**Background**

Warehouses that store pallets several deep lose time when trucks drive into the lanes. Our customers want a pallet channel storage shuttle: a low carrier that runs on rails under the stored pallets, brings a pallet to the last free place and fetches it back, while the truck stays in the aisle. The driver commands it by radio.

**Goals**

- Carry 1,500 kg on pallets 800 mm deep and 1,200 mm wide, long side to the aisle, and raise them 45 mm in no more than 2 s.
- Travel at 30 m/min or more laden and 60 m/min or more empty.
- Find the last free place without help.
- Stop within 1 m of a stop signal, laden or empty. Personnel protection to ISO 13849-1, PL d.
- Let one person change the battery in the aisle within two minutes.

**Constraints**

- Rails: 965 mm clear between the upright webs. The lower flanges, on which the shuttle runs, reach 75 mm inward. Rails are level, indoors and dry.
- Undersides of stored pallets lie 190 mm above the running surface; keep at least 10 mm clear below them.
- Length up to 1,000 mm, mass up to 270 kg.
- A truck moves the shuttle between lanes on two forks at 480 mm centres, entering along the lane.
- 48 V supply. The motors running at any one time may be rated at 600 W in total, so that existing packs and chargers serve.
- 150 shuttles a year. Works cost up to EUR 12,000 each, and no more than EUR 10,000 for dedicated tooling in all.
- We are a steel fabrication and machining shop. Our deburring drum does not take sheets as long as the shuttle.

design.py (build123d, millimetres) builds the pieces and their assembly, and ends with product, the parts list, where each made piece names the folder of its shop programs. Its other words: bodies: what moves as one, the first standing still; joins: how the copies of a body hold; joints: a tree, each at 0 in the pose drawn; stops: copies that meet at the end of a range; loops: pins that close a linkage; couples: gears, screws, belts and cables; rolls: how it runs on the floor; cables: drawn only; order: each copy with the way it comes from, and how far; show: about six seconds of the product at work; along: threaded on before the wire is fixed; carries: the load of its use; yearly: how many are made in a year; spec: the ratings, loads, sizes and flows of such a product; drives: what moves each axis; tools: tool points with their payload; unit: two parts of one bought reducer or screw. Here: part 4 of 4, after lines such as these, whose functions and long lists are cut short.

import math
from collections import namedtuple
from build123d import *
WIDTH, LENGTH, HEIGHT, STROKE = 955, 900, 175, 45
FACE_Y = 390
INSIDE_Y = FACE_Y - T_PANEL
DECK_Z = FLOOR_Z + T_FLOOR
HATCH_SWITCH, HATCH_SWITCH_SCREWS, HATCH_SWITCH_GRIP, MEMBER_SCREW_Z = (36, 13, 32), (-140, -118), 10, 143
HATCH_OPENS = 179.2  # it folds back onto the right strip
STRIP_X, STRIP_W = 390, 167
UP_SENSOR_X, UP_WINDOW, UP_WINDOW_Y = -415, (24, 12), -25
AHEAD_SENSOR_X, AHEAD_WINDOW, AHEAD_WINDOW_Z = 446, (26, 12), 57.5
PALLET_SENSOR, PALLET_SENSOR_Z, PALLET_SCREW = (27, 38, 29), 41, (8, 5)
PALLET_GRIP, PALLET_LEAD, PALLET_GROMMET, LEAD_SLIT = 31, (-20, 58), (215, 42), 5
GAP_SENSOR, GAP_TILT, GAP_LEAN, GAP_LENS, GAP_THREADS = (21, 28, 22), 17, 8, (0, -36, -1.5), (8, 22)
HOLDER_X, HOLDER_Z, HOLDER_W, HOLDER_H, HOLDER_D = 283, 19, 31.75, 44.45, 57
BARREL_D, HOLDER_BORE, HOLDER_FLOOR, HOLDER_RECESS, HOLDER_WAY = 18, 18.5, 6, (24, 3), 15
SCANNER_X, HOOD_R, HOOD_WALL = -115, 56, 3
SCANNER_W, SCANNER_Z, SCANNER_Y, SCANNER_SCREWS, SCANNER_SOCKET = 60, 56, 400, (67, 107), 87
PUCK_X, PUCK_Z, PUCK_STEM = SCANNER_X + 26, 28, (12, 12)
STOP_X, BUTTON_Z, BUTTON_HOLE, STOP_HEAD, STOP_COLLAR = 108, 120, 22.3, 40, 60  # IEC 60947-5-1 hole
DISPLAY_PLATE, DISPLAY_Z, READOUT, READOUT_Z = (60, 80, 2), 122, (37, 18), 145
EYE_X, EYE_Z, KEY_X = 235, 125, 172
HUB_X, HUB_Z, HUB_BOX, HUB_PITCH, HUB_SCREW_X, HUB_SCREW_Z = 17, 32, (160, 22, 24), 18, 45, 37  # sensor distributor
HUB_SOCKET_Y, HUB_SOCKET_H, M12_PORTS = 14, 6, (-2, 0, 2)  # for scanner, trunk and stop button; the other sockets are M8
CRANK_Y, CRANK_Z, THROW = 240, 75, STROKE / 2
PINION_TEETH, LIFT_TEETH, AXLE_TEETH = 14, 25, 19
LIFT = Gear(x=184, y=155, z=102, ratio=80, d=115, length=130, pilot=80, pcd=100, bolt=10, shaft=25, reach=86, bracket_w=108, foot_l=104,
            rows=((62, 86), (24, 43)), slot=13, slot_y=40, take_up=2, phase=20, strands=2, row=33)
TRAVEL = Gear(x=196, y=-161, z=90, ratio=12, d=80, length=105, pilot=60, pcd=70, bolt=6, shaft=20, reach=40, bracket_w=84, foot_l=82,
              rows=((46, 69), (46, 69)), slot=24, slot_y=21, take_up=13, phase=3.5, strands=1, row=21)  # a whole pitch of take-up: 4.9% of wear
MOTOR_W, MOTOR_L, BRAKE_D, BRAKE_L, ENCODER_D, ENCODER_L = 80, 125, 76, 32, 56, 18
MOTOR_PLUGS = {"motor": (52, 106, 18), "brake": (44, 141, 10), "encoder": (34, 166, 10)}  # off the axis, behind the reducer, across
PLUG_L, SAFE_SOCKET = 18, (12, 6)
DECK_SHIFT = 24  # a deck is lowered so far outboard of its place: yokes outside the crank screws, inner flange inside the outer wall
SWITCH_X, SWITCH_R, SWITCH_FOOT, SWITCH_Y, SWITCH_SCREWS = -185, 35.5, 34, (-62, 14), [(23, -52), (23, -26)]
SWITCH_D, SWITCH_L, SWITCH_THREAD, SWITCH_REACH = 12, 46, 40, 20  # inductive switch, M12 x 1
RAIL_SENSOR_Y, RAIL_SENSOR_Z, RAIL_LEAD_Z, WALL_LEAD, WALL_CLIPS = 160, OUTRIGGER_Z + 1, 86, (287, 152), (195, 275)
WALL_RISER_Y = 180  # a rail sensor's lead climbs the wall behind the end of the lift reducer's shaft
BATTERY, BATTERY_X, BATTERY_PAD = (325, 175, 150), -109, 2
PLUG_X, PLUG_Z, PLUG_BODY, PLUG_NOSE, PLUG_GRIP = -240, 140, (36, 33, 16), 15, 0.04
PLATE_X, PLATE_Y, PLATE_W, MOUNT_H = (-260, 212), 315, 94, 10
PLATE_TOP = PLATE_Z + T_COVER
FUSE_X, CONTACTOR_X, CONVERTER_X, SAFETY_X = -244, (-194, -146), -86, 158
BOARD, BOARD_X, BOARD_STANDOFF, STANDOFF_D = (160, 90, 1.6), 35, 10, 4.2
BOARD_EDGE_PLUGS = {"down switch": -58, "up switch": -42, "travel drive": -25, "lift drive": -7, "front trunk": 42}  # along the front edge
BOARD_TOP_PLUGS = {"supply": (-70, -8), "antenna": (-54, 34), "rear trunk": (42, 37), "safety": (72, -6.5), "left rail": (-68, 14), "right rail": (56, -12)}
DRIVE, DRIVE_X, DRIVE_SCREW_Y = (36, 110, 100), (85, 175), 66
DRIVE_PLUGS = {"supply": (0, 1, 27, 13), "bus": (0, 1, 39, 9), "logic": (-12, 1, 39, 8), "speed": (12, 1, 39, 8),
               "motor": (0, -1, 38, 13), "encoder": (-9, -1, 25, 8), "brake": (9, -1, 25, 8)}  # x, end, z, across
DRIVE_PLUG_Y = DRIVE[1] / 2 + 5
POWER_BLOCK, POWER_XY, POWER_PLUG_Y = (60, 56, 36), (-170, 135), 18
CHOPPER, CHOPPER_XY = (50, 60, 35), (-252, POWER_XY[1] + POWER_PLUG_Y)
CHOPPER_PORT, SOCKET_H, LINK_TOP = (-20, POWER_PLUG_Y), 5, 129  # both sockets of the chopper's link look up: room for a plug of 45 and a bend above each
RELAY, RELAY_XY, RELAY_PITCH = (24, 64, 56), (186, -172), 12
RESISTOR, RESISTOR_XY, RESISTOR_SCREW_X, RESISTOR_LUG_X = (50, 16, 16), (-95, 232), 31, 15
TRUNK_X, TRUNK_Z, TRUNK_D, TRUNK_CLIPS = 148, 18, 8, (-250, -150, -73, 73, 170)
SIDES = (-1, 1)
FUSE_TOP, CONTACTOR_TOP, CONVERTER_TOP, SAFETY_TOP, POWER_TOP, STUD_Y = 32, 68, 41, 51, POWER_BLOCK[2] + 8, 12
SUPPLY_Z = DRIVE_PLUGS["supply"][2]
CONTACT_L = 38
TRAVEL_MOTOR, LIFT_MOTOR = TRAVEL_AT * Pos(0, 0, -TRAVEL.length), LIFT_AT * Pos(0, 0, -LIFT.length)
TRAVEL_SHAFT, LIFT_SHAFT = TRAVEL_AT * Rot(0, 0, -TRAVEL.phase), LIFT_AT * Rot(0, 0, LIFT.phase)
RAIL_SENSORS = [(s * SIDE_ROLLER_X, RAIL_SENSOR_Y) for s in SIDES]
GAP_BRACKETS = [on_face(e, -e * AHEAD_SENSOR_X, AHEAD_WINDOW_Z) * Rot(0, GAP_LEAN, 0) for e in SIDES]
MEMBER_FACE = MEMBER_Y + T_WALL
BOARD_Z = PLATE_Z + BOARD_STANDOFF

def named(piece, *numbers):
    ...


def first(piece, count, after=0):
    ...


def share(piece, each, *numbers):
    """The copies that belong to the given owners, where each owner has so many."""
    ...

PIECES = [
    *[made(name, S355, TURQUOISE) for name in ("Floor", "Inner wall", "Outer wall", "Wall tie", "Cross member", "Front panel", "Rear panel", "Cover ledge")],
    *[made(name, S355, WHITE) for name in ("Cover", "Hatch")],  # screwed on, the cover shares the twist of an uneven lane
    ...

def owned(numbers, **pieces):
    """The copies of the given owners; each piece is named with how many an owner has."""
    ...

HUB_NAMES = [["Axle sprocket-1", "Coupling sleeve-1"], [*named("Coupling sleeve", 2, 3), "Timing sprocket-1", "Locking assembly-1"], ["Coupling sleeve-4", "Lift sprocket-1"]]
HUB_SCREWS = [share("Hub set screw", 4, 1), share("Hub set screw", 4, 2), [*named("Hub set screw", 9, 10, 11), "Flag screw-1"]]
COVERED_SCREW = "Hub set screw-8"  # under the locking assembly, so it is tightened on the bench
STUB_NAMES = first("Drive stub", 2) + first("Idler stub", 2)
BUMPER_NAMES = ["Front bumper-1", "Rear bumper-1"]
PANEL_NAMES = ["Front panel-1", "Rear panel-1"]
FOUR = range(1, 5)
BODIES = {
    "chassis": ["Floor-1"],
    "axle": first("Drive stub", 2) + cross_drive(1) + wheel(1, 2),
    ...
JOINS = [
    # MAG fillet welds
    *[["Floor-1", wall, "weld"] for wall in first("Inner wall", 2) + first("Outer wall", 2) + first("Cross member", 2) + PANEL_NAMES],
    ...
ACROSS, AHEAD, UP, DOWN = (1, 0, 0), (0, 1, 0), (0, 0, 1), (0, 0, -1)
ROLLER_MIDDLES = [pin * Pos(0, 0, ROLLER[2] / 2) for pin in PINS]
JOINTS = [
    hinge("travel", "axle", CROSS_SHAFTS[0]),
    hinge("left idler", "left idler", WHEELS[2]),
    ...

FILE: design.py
def put(items, way=None, travel=0):
    return {"put": [items] if isinstance(items, str) else items, **({"from": list(way), "travel": travel} if way else {})}


def lowered(items, *moves):
    """Comes down into the open chassis, and then sideways to its place."""
    return {**put(items), "path": [*map(list, moves), [0, 0, HEIGHT]]}


def group(name, *steps):
    return {"group": name, "steps": list(steps)}


def bearing(kind, n):
    return [f"{kind}inner ring-{n}".capitalize(), f"{kind}outer ring-{n}".capitalize()]


def end_steps(n):
    e = SIDES[n - 1]
    out, inward, clear = (0, e, 0), (0, -e, 0), (0, -e * 60, 0)
    steps = [put(share("Grommet", 4, n), out, 10)]
    for k in (2 * n - 1, 2 * n):
        steps += [group(f"corner sensor {k}", put(f"Sensor holder-{k}"), put(f"Corner sensor-{k}", out, 60), put(f"Sensor set screw-{k}", (-e, 0, 0), 10)),
                  put(f"@corner sensor {k}", out, 20), put(share("Holder screw", 2, k), out, 70)]
    return steps + [
        put([f"Pallet sensor-{n}", f"Gap bracket-{n}"], out, 20), put(owned([n], Sensor_screw=2, Gap_bracket_screw=2), out, 50),
        put(f"Gap sensor-{n}", out, 40), put(share("Gap sensor screw", 2, n), Plane(GAP_BRACKETS[n - 1]).x_dir, 15),
        put(["Sounder-1", "Antenna-1"][n - 1], out, 20), lowered(f"Puck nut-{n}", clear),
        group(f"cup {n}", put(f"Scanner cup-{n}"), put(first("Insert", 2, 6 * n - 2), inward, 10)),
        put(f"@cup {n}", out, 40), lowered(first("Hood screw", 2, 6 * n - 2), clear),
        put(f"Scanner stand-{n}", inward, 60), put(share("Stand screw", 2, n + 1), UP, 15),
        put(f"Scanner mask-{n}", out, 10), put(f"Scanner-{n}", out, 65), lowered(share("Scanner screw", 2, n), clear),
        group(f"bumper {n}", put(BUMPER_NAMES[n - 1]), put([f"Left box-{n}", f"Right box-{n}"], UP, 50), put(share("Clinch nut", 4, n), out, 5),
              *[put(copy, (s, 0, 0), 8) for s, copy in zip(SIDES, share("Bumper grommet", 2, n))]),
        put(f"@bumper {n}", out, 80), lowered(share("Bumper screw", 4, n), clear),
        group(f"hood {n}", put(f"Scanner hood-{n}"), put(first("Insert", 4, 6 * n - 6), inward, 10)),
        put(f"@hood {n}", out, 60), lowered(first("Hood screw", 4, 6 * n - 6), clear),
        lowered(f"Distributor-{n}", clear), lowered(share("Distributor screw", 2, n), clear),
        put(f"Stop collar-{n}", out, 10), put([f"Stop body-{n}", f"Stop button-{n}"], out, 30), lowered(f"Contact block-{n}", clear)]


def gearmotor_parts(name):
    return [f"{name} {part}-1" for part in ("reducer", "output", "motor", "rotor", "brake", "encoder")]


def drive_steps(name, feet, *on_the_bench):
    return [group(f"{name} drive", put(f"{name} foot-1"), put(f"{name} bracket-1", UP, 10), *on_the_bench),
            put(f"@{name} drive", UP, 170), put(share("Foot washer", 4, feet), UP, 20), put(share("Foot screw", 4, feet), UP, 20)]


def travel_drive_steps():
    out, inward = outward(1)
    return drive_steps("Travel", 1, put(gearmotor_parts("Travel"), inward, 70), put(first("Travel flange screw", 4), out, 25),
                       put("Travel pinion-1", out, 60), put("Hub set screw-12", -Plane(TRAVEL_SHAFT).x_dir, 12))


def lift_drive_steps():
    """Pinions and bearing go onto the shaft first, drawn on by a screw in its centre hole, and pass through the bracket with it."""
    out, inward = outward(2)
    return [group("lift gearmotor", put(gearmotor_parts("Lift")), *[put(copy, out, 95) for copy in first("Lift pinion", 2)],
                  put(named("Hub set screw", 13, 14), -Plane(LIFT_SHAFT).x_dir, 12), put(bearing("support ", 1), out, 20), put("Circlip-1", out, 10)),
            *drive_steps("Lift", 2, put("Lift support-1", UP, 10), put("@lift gearmotor", inward, 110), put(first("Lift flange screw", 4), out, 120))]


def cross_shaft_steps(n):
    left, right, *clamped = HUB_NAMES[n - 1]
    timing = [put(COVERED_SCREW, UP, 15), put(clamped[0], ACROSS, 65), put(clamped[1], (-1, 0, 0), 500)] if clamped else []
    return [group(f"cross shaft {n}", put(f"Cross shaft-{n}"), put(share("Shaft key", 2, n), DOWN, 10), put(right, ACROSS, 40), *timing, put(left, (-1, 0, 0), 40)),
            {"put": [f"@cross shaft {n}"], "path": [[0, 28 if n == 1 else 5 * (n - 2), 0], [0, 0, 180]] if n != 2 else [[0, 0, 180]]}]


def outward(n):
    """For odd n to the left and for even n to the right, and the way back."""
    s = SIDES[(n - 1) % 2]
    return (s, 0, 0), (-s, 0, 0)


def side_frame_steps(n):
    out, _ = outward(n)
    return [group(f"side frame {n}", put(f"Inner wall-{n}"), put(share("Wall tie", 3, n), out, 10), put(f"Outer wall-{n}", out, 10)), put(f"@side frame {n}", out, 110)]


def wheel_cartridge_steps(n):
    out, inward = outward(n)
    inner, outer = [[f"Bearing cone-{k}", f"Bearing cup-{k}"] for k in (2 * n - 1, 2 * n)]
    return [group(f"wheel housing {n}", put(f"Wheel cartridge-{n}"), put(outer, out, 30), put(f"Shaft seal-{2 * n}", out, 10), put(f"Seal sleeve-{2 * n}", out, 12)),
            group(f"wheel cartridge {n}", put(STUB_NAMES[n - 1]), put(f"@wheel housing {n}", inward, 150), put(f"Wheel spacer-{n}", inward, 120), put(inner, inward, 75),
                  put(f"Shaft seal-{2 * n - 1}", inward, 55), put(f"Seal sleeve-{2 * n - 1}", inward, 55), put(f"Wheel locknut-{n}", inward, 45),
                  put(named("Wheel key", n) + named("Stub key", n) * (n <= 2), DOWN, 10)),
            put(f"@wheel cartridge {n}", out, 140), put(share("Cartridge screw", 4, n), out, 40)]


def crank_cartridge_steps(n):
    out, inward = outward(n)
    return [group(f"housing {n}", put(f"Cartridge-{n}"), put(bearing("", 2 * n), out, 20)),
            group(f"cartridge {n}", put(f"Crank-{n}"), put(f"@housing {n}", inward, 130), put(f"Bearing spacer-{n}", inward, 120),
                  put(bearing("", 2 * n - 1), inward, 65), put(f"Locknut-{n}", inward, 45), put(f"Stub key-{n + 2}", DOWN, 10)),
            put(f"@cartridge {n}", out, 140), put(share("Cartridge screw", 4, n + 4), out, 40),
            put([f"Track roller bush-{n}", f"Track roller-{n}"], out, 30), put(f"Crank washer-{n}", out, 10), put(f"Crank screw-{n}", out, 20)]


def deck_steps(n):
    """Beam, yokes, pins, blocks and guard are joined on the bench, come down as one beside the track rollers, and slide in over them."""
    out, inward = outward(n)
    bushes = share("Guide bush", 4, n)
    return [group(f"beam {n}", put(f"Lift beam-{n}"), *[put(skirt, (0, e, 0), 10) for e, skirt in zip(SIDES, share("End skirt", 2, n))],
                  put(owned([n], Guide_pin=2, Yoke=2), DOWN, 50), put(owned([n], Pin_screw=8, Yoke_screw=4), UP, 25)),
            group(f"deck {n}", put(f"Side guard-{n}"), put(share("Guide block", 2, n), inward, 60), put(share("Guard screw", 4, n), out, 12),
                  put(bushes[::2], DOWN, 70), put(bushes[1::2], UP, 40), put(f"@beam {n}", UP, 160)),
            lowered(f"@deck {n}", Vector(out) * DECK_SHIFT), put(share("Block screw", 8, n), out, 130)]


def outrigger_steps(n):
    """A post is pressed into its lower bearing while a tube can still back the inner ring. The upper bearing follows, pressed on both rings at once."""
    out, _ = outward(n)
    rollers = [group(f"guide roller {k}", put(f"Guide roller-{k}"), put(bearing("small ", 2 * k - 1), DOWN, 15), put(f"Roller post-{k}", DOWN, 30), put(bearing("small ", 2 * k), UP, 15))
               for k in (2 * n - 1, 2 * n)]
    return [*rollers,
            group(f"outrigger {n}", put(f"Outrigger-{n}"), *[put(f"@{roller['group']}", UP, 80) for roller in rollers], put(share("Post washer", 2, n), UP, 10),
                  put(share("Post screw", 2, n), UP, 50), put(f"Rail sensor-{n}", UP, 15), put(f"Switch nut-{n + 4}", UP, 45)),
            put(f"@outrigger {n}", out, 70), put(share("Outrigger screw", 4, n), out, 80), put([f"Cable sleeve-{n}", f"Blanking plug-{n}"], out, 190)]


def wheel_steps(n):
    out, _ = outward(n)
    return [put([f"Wheel hub-{n}", f"Tyre-{n}"], out, 65), put(f"Wheel washer-{n}", out, 20), put(f"Wheel screw-{n}", out, 40)]


ORDER = [
    put("Floor-1"), put(first("Cross member", 2), UP, 20), *side_frame_steps(1), *side_frame_steps(2), put(PANEL_NAMES, UP, 170),
    put(first("Cover ledge", 2), UP, 10), put(first("Fork pad", 2), DOWN, 10), put(first("Cable clip", 5), UP, 10),
    *end_steps(1), *end_steps(2),
    lowered("Display-1", (0, 60, 0)), lowered(first("Display screw", 2), (0, 60, 0)), put("Display plate-1", (0, -1, 0), 10),
    put("Key switch-1", AHEAD, 30), lowered("Contact block-3", (0, -60, 0)), put(first("Eyebolt", 2), AHEAD, 25), lowered(first("Eyebolt nut", 2), (0, -60, 0)),
    put(first("Rubber mount", 6), UP, 10),
    group("electronics", put("Electronics plate-1"), put(first("Standoff", 6) + first("Plate nut", 10), DOWN, 15), put("Control board-1", UP, 10), put(first("Board screw", 6), UP, 10),
          put(["Main fuse-1", *first("Contactor", 2), "Converter-1", "Safety controller-1"], UP, 10), put(first("Unit screw", 10), UP, 12)),
    lowered("@electronics", (0, -30, 0)), put(first("Plate screw", 6), UP, 10),
    put([*first("Servo drive", 2), "Brake chopper-1", "Precharge resistor-1", "Brake relay-1", "Chain tensioner-1", "Battery tray-1"], UP, 170),
    put(first("Drive screw", 4) + first("Drive screw", 6, 6) + first("Tensioner screw", 2) + first("Tray screw", 6), UP, 15), put("Battery pad-1", UP, 170),
    put("Hatch switch-1", UP, 40), put(first("Hatch switch screw", 2), AHEAD, 20),
    *travel_drive_steps(), *lift_drive_steps(),
    *[step for n in (1, 2, 3) for step in cross_shaft_steps(n)],
    *[step for n in FOUR for step in wheel_cartridge_steps(n) + crank_cartridge_steps(n)],
    put([copy for hub in HUB_SCREWS for copy in hub if copy != COVERED_SCREW], UP, 15),
    group("lift switches", put("Switch bracket-1"), put(named("Switch nut", 2, 4), ACROSS, 10), put(first("Lift switch", 2), (-1, 0, 0), 30), put(named("Switch nut", 1, 3), (-1, 0, 0), 25)),
    lowered("@lift switches", (0, -32, 0)), put(first("Stand screw", 2), UP, 15), lowered("Drive fuse block-1", (0, 5, 0)), put(named("Drive screw", 5, 6), UP, 15),
    put("Travel tensioner-1", UP, 170), put(named("Tensioner screw", 3, 4), UP, 15),
    *[{"put": [f"{name} chain-1"], "in_place": "wound"} for name in ("Travel", "Front lift", "Rear lift")],  # laid round and shut by a connecting link
    put("Chain guard-1", UP, 55), lowered(first("Chain guard screw", 3), (0, -65, 0)),
    *[step for n in (1, 2) for step in deck_steps(n) + outrigger_steps(n)],
    *[step for n in FOUR for step in wheel_steps(n)],
    put(first("Tread strip", 2), UP, 95), *[put(share("Strip screw", 4, n), outward(n)[0], 12) for n in (1, 2)], put(first("Wall clip", 4), UP, 35),
    put("Battery-1", UP, 160), put("Battery plug-1", AHEAD, 18),
    group("lid", put("Hatch-1"), put(first("Hinge stud", 8), UP, 10)),
    group("cover", put("Cover-1"), put(first("Hinge stud", 4, 8), UP, 10), put(first("Fixed leaf", 2) + first("Hatch leaf", 2), DOWN, 15), put("@lid", UP, 15),
          put(first("Hinge nut", 12), DOWN, 10)),
    put("@cover", UP, 20), put(first("Cover screw", 12), UP, 15)]


def cable(d, finish, *corners):
    """A lead on the chassis: straight runs between the corners, bent at a little over three diameters."""
    points = [Vector(corner) for corner in corners]
    ways = [(b - a).normalized() for a, b in zip(points, points[1:])]
    through = [(points[0], ways[0])]
    for corner, before, after in zip(points[1:], ways, ways[1:]):
        reach = 3.2 * d * math.tan(math.radians(before.get_angle(after)) / 2)
        through += [(corner - before * reach, before), (corner + after * reach, after)]
    through.append((points[-1], ways[-1]))
    return {"d": d, "finish": finish, "through": [["chassis", [round(v, 2) for v in point], [round(v, 3) for v in way]] for point, way in through]}


def jumper(d, finish, start, end, height):
    """From one terminal up, across and down to another."""
    return cable(d, finish, start, (*start[:2], height), (*end[:2], height), end)


RED, DARK, GREY, ORANGE, YELLOW = "red rubber", "black rubber", "grey rubber", "orange rubber", "yellow rubber"
PORT_Y, PORT_Z = INSIDE_Y - HUB_SOCKET_Y, HUB_Z + HUB_BOX[2] / 2 + HUB_SOCKET_H


def port(e, k, height=None):
    """The socket k places from the middle of an end's distributor, and the corner above it."""
    x, y = HUB_X + k * HUB_PITCH, e * PORT_Y
    return [(x, y, height), (x, y, PORT_Z)] if height else (x, y, PORT_Z)


def end_cables(e):
    """Each lead comes straight down on its socket, over the whole length of its plug: 32 for an M8, 45 for an M12."""
    lane, block_y, socket_y = e * (PORT_Y + 2), e * (INSIDE_Y - CONTACT_L), e * (SCANNER_Y - SCANNER_W / 2 - 6)
    leads = [cable(5, YELLOW, (SCANNER_X, socket_y, SCANNER_SOCKET), (SCANNER_X, e * 345, SCANNER_SOCKET), (-75, e * 345, 114), *port(e, -2, 114)),
             cable(5, YELLOW, (STOP_X, block_y, BUTTON_Z), (STOP_X, e * 328, BUTTON_Z), (port(e, 2)[0], e * 328, BUTTON_Z), *port(e, 2, BUTTON_Z))]
    for s, riser, high in ((-1, -81, 98), (1, 130, 148)):
        x = s * HOLDER_X
        leads.append(cable(4, GREY, (x, e * (FACE_Y + HOLDER_FLOOR), HOLDER_Z), (x, lane - e * 2, HOLDER_Z), (s * 258, lane - e * 2, HOLDER_Z), (s * 235, lane, 35),
                           (riser, lane, 35), (riser, lane, high), *port(e, 4 * s, high)))
    for x, width in ((-e * UP_SENSOR_X, PALLET_SENSOR[0]), (-e * AHEAD_SENSOR_X, GAP_SENSOR[0])):
        s, y, (hole_x, hole_z) = (1 if x > 0 else -1), e * (FACE_Y - PALLET_LEAD[0]), PALLET_GROMMET
        riser, high = (-76, 107) if s < 0 else (137, 156)
        leads.append(cable(4, GREY, (x - s * width / 2, y, PALLET_LEAD[1]), (s * 264, y, PALLET_LEAD[1]), (s * 240, y, hole_z), (s * hole_x, y, hole_z),
                           (s * hole_x, lane - e * 7, hole_z), (s * 180, lane + e * 4.5, hole_z), (riser, lane + e * 4.5, hole_z), (riser, lane + e * 4.5, high), *port(e, 3 * s, high)))
    return leads


def drive_plug(n, name):
    x, end, z, _ = DRIVE_PLUGS[name]
    return Vector(DRIVE_X[n] + x, end * DRIVE_PLUG_Y, z)


def motor_socket(motor_place, name):
    y, behind, _ = MOTOR_PLUGS[name]
    return (motor_place * Pos(PLUG_L, y, -behind)).position


def motor_cables():
    leads = []
    for name, d, finish, turn_y, lane_x, lane_z in (("motor", 9, ORANGE, -134, 115, 38), ("encoder", 4, GREY, -106, 139, 19.5)):
        a, b = drive_plug(0, name), motor_socket(TRAVEL_MOTOR, name)
        leads.append(cable(d, finish, a, *[(a.X, b.Y, a.Z)] * (abs(a.X - b.X) > 2), (b.X, b.Y, a.Z), b))
        a, b = drive_plug(1, name), motor_socket(LIFT_MOTOR, name)
        leads.append(cable(d, finish, a, (a.X, turn_y, a.Z), (lane_x, turn_y, a.Z), (lane_x, b.Y, lane_z), (b.X, b.Y, lane_z), b))
    return leads


def relay_terminal(k, height):
    """The corner above the terminal k places from the brake relay's middle, and the terminal."""
    x, y = RELAY_XY[0], RELAY_XY[1] + k * RELAY_PITCH
    return [(x, y, height), (x, y, DECK_Z + RELAY[2])]


def brake_cables():
    """From each drive's brake output to the relay, and from the relay on to the brake."""
    (travel, lift), high = [drive_plug(n, "brake") for n in (0, 1)], 94
    leads = [cable(4, DARK, plug, (plug.X, -106, plug.Z), (plug.X, -106, high), *relay_terminal(k, high)) for plug, k in ((travel, 1), (lift, 2))]
    b, out = motor_socket(TRAVEL_MOTOR, "brake"), relay_terminal(-2, high)
    leads.append(cable(4, DARK, *out[::-1], (100, b.Y, high), (100, b.Y, 25), (b.X, b.Y, 25), b))
    b, out = motor_socket(LIFT_MOTOR, "brake"), relay_terminal(-1, high)
    leads.append(cable(4, DARK, *out[::-1], (131, out[0][1], high), (131, out[0][1], 21), (131, b.Y, 15), (b.X, b.Y, 15), b))
    return leads


def safety_lead(x, lane, *corners):
    """Under the lift reducer and the crank shaft, and up to a terminal of the safety controller."""
    terminal = safety_terminal(x)
    return cable(4, YELLOW, *corners, (lane, 178, 39), (lane, 196, 48), (terminal[0], 264, 48), (terminal[0], 264, 89), (*terminal[:2], 89), terminal)


def edge_plug(name):
    """A socket at the board's front edge, and the corner before it."""
    x, y, z = BOARD_X + BOARD_EDGE_PLUGS[name], PLATE_Y - BOARD[1] / 2, BOARD_Z + BOARD[2] + 3
    return [(x, y - 22, z), (x, y + 5, z)]


def top_plug(name):
    x, y = BOARD_TOP_PLUGS[name]
    return (BOARD_X + x, PLATE_Y + y, BOARD_Z + BOARD[2] + 7)


def rail_lead(side, x, y, plug):
    """In through the sleeve, up the inner wall, back along its clips and across to the board."""
    lane, high = side * WALL_LEAD[0], WALL_LEAD[1]
    return cable(3, GREY, (x, y, RAIL_SENSOR_Z + SWITCH_L), (x, y, RAIL_LEAD_Z), (lane, y, RAIL_LEAD_Z), (lane, WALL_RISER_Y, RAIL_LEAD_Z), (lane, WALL_RISER_Y, high),
                 (lane, plug[1], high), (*plug[:2], high), plug)


def stud(x, e, top):
    return (x, PLATE_Y + e * STUD_Y, PLATE_TOP + top)


def safety_terminal(x, e=-1):
    return (SAFETY_X + x, PLATE_Y + e * 24, PLATE_TOP + SAFETY_TOP)


def logic_lead(n, low, lane, high, y):
    """24 V from the converter to a drive, under the lift motor and the crank shaft."""
    plug, terminal = drive_plug(n, "logic"), (CONVERTER_X + 23, PLATE_Y + y, PLATE_TOP + CONVERTER_TOP)
    return cable(4, GREY, plug, (plug.X, 112, low), (lane, 112, low + 9), (lane, 270, low + 9), (lane, 270, high), (*terminal[:2], high), terminal)


def precharge_lead(side, high, terminal, *corners):
    """From a lug of the resistor up behind the crank shaft, and over to a stud of the second contactor."""
    x, y, z = RESISTOR_XY[0] + side * RESISTOR_LUG_X, RESISTOR_XY[1] + RESISTOR[1] / 2 + 4, DECK_Z + RESISTOR[2] / 2
    return cable(3, RED, (x, y, z), (x, 260, z), *[(*corner, high) for corner in ((x, 260), *corners, terminal[:2])], terminal)


PLUG_END = BATTERY[1] / 2 + PLUG_BODY[1]
MINUS_STUD, PLUS_STUD = [(POWER_XY[0] + s * 15, POWER_XY[1], DECK_Z + POWER_TOP) for s in SIDES]
FUSE_IN, FUSE_OUT = [stud(FUSE_X, e, FUSE_TOP) for e in SIDES]
CONVERTER_PLUS, CONVERTER_REMOTE = [stud(CONVERTER_X + s * 23, 1, CONVERTER_TOP) for s in SIDES]
SPEED_PLUG, HATCH_LEAD = drive_plug(0, "speed"), (sum(HATCH_SWITCH_SCREWS) / 2, MEMBER_FACE + HATCH_SWITCH[1], MEMBER_SCREW_Z + 3)

SAFE_PLUG = (TRAVEL_MOTOR * Pos(0, 0, -MOTOR_L - BRAKE_L - ENCODER_L - SAFE_SOCKET[1])).position
SWITCH_END, PUCK_END = SWITCH_X - SWITCH_REACH + SWITCH_L, FACE_Y - PUCK_STEM[1]

# Rails. 48 V, 45 A peak: pack, plug, 50 A fuse, two contactors in series, fuse block, both servo drives and the brake chopper (6 mm2; 4 mm2 after the block).
#   The first contactor closes half a second before the second, and charges the drives with 1 A through the resistor that bridges the second.
#   The chopper takes what a full or cold pack refuses: 660 J of a lowering, 300 J of a laden stop.
#   24 V, 4 A: converter, fed ahead of the contactors and switched on by the key; control board, safety controller, contactor coils, both ends' sensors,
#   and, by a lead each, the drives' logic, encoders and brakes, so that no stop loses the position. 3.3 V, 0.3 A: on the board.
# Travel and lift motor (15 A, 44 A peak; never both at once) and encoder: a lead each from their servo drive; each drive has a bus and enable lead from the board.
# Each brake (24 V, 0.5 A): from its drive's brake output through two contacts of the brake relay, so that it closes whatever the drive does.
# Each end's scanner, stop button, corner, pallet and gap sensors, and the display, sounder and key switch: a lead each to that end's distributor, and its trunk to the board.
# Stop buttons and scanners pass through the board to the safety controller, which takes the processor's run request as a sourced 24 V.
#   The hatch switch, the key's reset contact (asked after a stop button or the hatch), the brake relay and the travel motor's safety encoder have their own leads to it.
#   It compares that encoder with the travel drive's encoder output, and stops if they differ. By speed and direction it chooses each scanner's field
#   on two complementary pairs of lines: long ahead at speed, short at a creep, none behind, so that the shuttle can always back away; any other code stops the scanner.
#   On a trip it has the drives ramp down. Then, or at once if the speed does not fall, its two outputs drop the contactors and the brake relay, and it reads all of them back.
# Lift switches, rail sensors and antenna: a lead each to the board.
CABLES = [
    cable(6, RED, (PLUG_X - 9, PLUG_END, PLUG_Z), (*FUSE_IN[:2], PLUG_Z), FUSE_IN),
    cable(6, DARK, (PLUG_X + 9, PLUG_END, PLUG_Z), (PLUG_X + 9, 176, PLUG_Z), (MINUS_STUD[0], 176, PLUG_Z), (*MINUS_STUD[:2], PLUG_Z), MINUS_STUD),
    jumper(6, RED, FUSE_OUT, stud(CONTACTOR_X[0], 1, CONTACTOR_TOP), 116),
    jumper(6, RED, *[stud(x, -1, CONTACTOR_TOP) for x in CONTACTOR_X], 116),
    jumper(6, RED, stud(CONTACTOR_X[1], 1, CONTACTOR_TOP), PLUS_STUD, 135),
    precharge_lead(1, 110, stud(CONTACTOR_X[1], -1, CONTACTOR_TOP)),
    precharge_lead(-1, 102, stud(CONTACTOR_X[1], 1, CONTACTOR_TOP), (-168, 275), (-168, PLATE_Y + STUD_Y)),
    *[cable(9, DARK, (POWER_XY[0] + POWER_BLOCK[0] / 2 + 5, y, SUPPLY_Z), (DRIVE_X[n], y, SUPPLY_Z), drive_plug(n, "supply")) for n, y in enumerate(POWER_XY[1] + e * POWER_PLUG_Y for e in SIDES)],
    jumper(9, DARK, (POWER_XY[0] + CHOPPER_PORT[0], POWER_XY[1] + CHOPPER_PORT[1], DECK_Z + POWER_BLOCK[2] + SOCKET_H), (*CHOPPER_XY, DECK_Z + CHOPPER[2] + SOCKET_H), LINK_TOP),
    cable(3, RED, FUSE_OUT, (*FUSE_OUT[:2], 80), (FUSE_X, 352, 104), (CONVERTER_PLUS[0], 352, 104), (*CONVERTER_PLUS[:2], 104), CONVERTER_PLUS),
    jumper(3, DARK, MINUS_STUD, stud(CONVERTER_X - 23, -1, CONVERTER_TOP), 126),
    jumper(4, GREY, stud(CONVERTER_X + 23, -1, CONVERTER_TOP), top_plug("supply"), 84),
    logic_lead(0, 39, -24, 93, -4), logic_lead(1, 48, -16, 99, 4),
    jumper(7, YELLOW, top_plug("safety"), safety_terminal(0), 100),
    *[jumper(4, YELLOW, safety_terminal(24 - 10 * n), (x + 15, PLATE_Y, PLATE_TOP + CONTACTOR_TOP - 4), 114 - 6 * n) for n, x in enumerate(CONTACTOR_X)],
    safety_lead(-26, SPEED_PLUG.X, SPEED_PLUG),
    safety_lead(-18, 138, SAFE_PLUG, (138, TRAVEL.y, TRAVEL.z), (138, TRAVEL.y, 50), (138, -70, 50), (138, -30, 39)),
    safety_lead(-10, 146, *relay_terminal(0, 94)[::-1], (146, RELAY_XY[1], 94), (146, RELAY_XY[1], 50), (146, -70, 50), (146, -30, 39)),
    cable(4, YELLOW, HATCH_LEAD, (HATCH_LEAD[0], 255, HATCH_LEAD[2]), (SAFETY_X + 26, 255, HATCH_LEAD[2]), (*safety_terminal(26, 1)[:2], HATCH_LEAD[2]), safety_terminal(26, 1)),
    *motor_cables(), *brake_cables(),
    cable(5, GREY, drive_plug(0, "bus"), (DRIVE_X[0], 165, 39), (60, 195, 28), *edge_plug("travel drive")),
    cable(5, GREY, drive_plug(1, "bus"), (DRIVE_X[1], 175, 39), (150, 222, 39), (60, 226, 39), *edge_plug("lift drive")),
    cable(3, GREY, (SWITCH_END, CRANK_Y, CRANK_Z + SWITCH_R), (-140, CRANK_Y, CRANK_Z + SWITCH_R), (-140, 208, CRANK_Z + SWITCH_R), (-140, 208, 32), (-60, 208, 32), *edge_plug("down switch")),
    cable(3, GREY, (SWITCH_END, CRANK_Y, CRANK_Z - SWITCH_R), (-30, CRANK_Y, CRANK_Z - SWITCH_R), *edge_plug("up switch")),
    *end_cables(-1), *end_cables(1),
    *[rail_lead(s, x, y, top_plug(name)) for s, (x, y), name in zip(SIDES, RAIL_SENSORS, ("left rail", "right rail"))],
    cable(TRUNK_D, DARK, *port(-1, 0, 122)[::-1], (HUB_X, -280, 122), (TRUNK_X, -280, 122), (TRUNK_X, -280, TRUNK_Z), (TRUNK_X, 205, TRUNK_Z), *edge_plug("front trunk")),
    jumper(TRUNK_D, DARK, port(1, 0), top_plug("rear trunk"), 136),
    cable(4, GREY, (port(-1, -1)[0], -PORT_Y, READOUT_Z - 14), port(-1, -1)),
    cable(4, GREY, (KEY_X, INSIDE_Y - CONTACT_L, BUTTON_Z), (KEY_X, 318, BUTTON_Z), (port(1, -1)[0], 318, BUTTON_Z), *port(1, -1, BUTTON_Z)),
    cable(3, GREY, (KEY_X, INSIDE_Y - CONTACT_L, 132), (KEY_X, 336, 132), (CONVERTER_REMOTE[0] + 15, 336, 132), (*CONVERTER_REMOTE[:2], 132), CONVERTER_REMOTE),
    cable(3, YELLOW, (KEY_X, INSIDE_Y - CONTACT_L, 108), (KEY_X, 319, 108), (SAFETY_X - 8, 319, 108), (*safety_terminal(-8, 1)[:2], 108), safety_terminal(-8, 1)),
    cable(3, GREY, (PUCK_X, -PUCK_END, PUCK_Z), (PUCK_X, -351, PUCK_Z), (PUCK_X, -351, 94), (port(-1, 1)[0], -351, 94), *port(-1, 1, 94)),
    cable(3, DARK, (PUCK_X, PUCK_END, PUCK_Z), (PUCK_X, 366, PUCK_Z), (PUCK_X, 366, 76), (*top_plug("antenna")[:2], 76), top_plug("antenna"))]

PAYLOAD_KG = 1500
product = {
    "name": "Pallet channel storage shuttle",
    "yearly": 150,
    "pieces": {name: entry for piece in PIECES for name, entry in piece.items()},
    "bodies": BODIES,
    "joins": JOINS,
    "joints": JOINTS,
    "stops": [{"joint": "hatch", "at": 0, "between": ["Hatch-1", "Cross member-1"]}, {"joint": "hatch", "at": HATCH_OPENS, "between": ["Hatch-1", "Tread strip-2"]}],
    # A roller bears on the upper face of its slot; the lower face only keeps the deck from lifting off
    "loops": [{"type": "slot", "between": ["left deck" if n % 2 else "right deck", f"track roller {n}"], "at": list(ROLLER_MIDDLES[n - 1].position), "axis": list(ACROSS), "along": list(AHEAD)} for n in FOUR],
    "couples": [
        {"follows": "travel pinion", "drive": "travel", "ratio": AXLE_TEETH / PINION_TEETH, "between": ["Travel pinion-1", "Axle sprocket-1"], "belt": "Travel chain-1"},
        {"follows": "travel rotor", "drive": "travel pinion", "ratio": TRAVEL.ratio, "between": ["Travel rotor-1", "Travel output-1"], "unit": True},
        {"follows": "lift pinion", "drive": "lift", "ratio": LIFT_TEETH / PINION_TEETH, "between": ["Lift pinion-2", "Lift sprocket-1"], "belt": "Rear lift chain-1"},
        {"follows": "front cranks", "drive": "lift pinion", "ratio": PINION_TEETH / LIFT_TEETH, "between": ["Timing sprocket-1", "Lift pinion-1"], "belt": "Front lift chain-1"},
        {"follows": "lift rotor", "drive": "lift pinion", "ratio": LIFT.ratio, "between": ["Lift rotor-1", "Lift output-1"], "unit": True}],
    "rolls": {"along": list(AHEAD), "wheels": [["travel", "Tyre-1"], ["travel", "Tyre-2"], ["left idler", "Tyre-3"], ["right idler", "Tyre-4"]], "driven_by": "travel"},
    # Travel: 1.91 N m x 12 x 19/14 x 0.9, three times that at peak; 3,000 rpm give 72 m/min, and laden it runs at 35. Lift: 1.72 N m x 80 x 25/14 x 0.86, 2.5 times at peak; half a turn in 1.5 s.
    # Laden, travel asks 21 N m, or 75 at 0.5 m/s2. The lift asks 338 N m at mid-stroke, 415 with the pallet on the strips' edges, and none at either end;
    # each lift chain then pulls 3.3 kN: 33 MPa in its joints, and a ninth of its breaking load.
    "drives": [{"joint": "travel", "by": ["Travel motor-1", "Travel rotor-1"], "rated": 28, "peak": 84, "speed": 1105, "brake": True},
               {"joint": "lift", "by": ["Lift motor-1", "Lift rotor-1"], "rated": 210, "peak": 525, "speed": 126, "brake": True}],
    "tools": [{"on": f"Tread strip-{n}", "at": [s * STRIP_X, 0, HEIGHT], "payload_kg": PAYLOAD_KG / 2} for n, s in enumerate(SIDES, 1)],
    "carries": [{"on": first("Tread strip", 2), "newtons": round(PAYLOAD_KG * 9.81)}],
    "cables": CABLES,
    # The hinges' studs and the bumpers' nuts are pressed in before their sheets are coated
    "order": ORDER,
    "show": [{"move": {"lift": 180}, "seconds": 1.5}, {"move": {"travel": 550}, "seconds": 1.8}, {"move": {"lift": 0}, "seconds": 1.5}, {"move": {"travel": 0}, "seconds": 1.2}],
    "spec": {"size": [WIDTH, LENGTH, HEIGHT], "grams": 220000, "volts": 48, "watts": 600}}
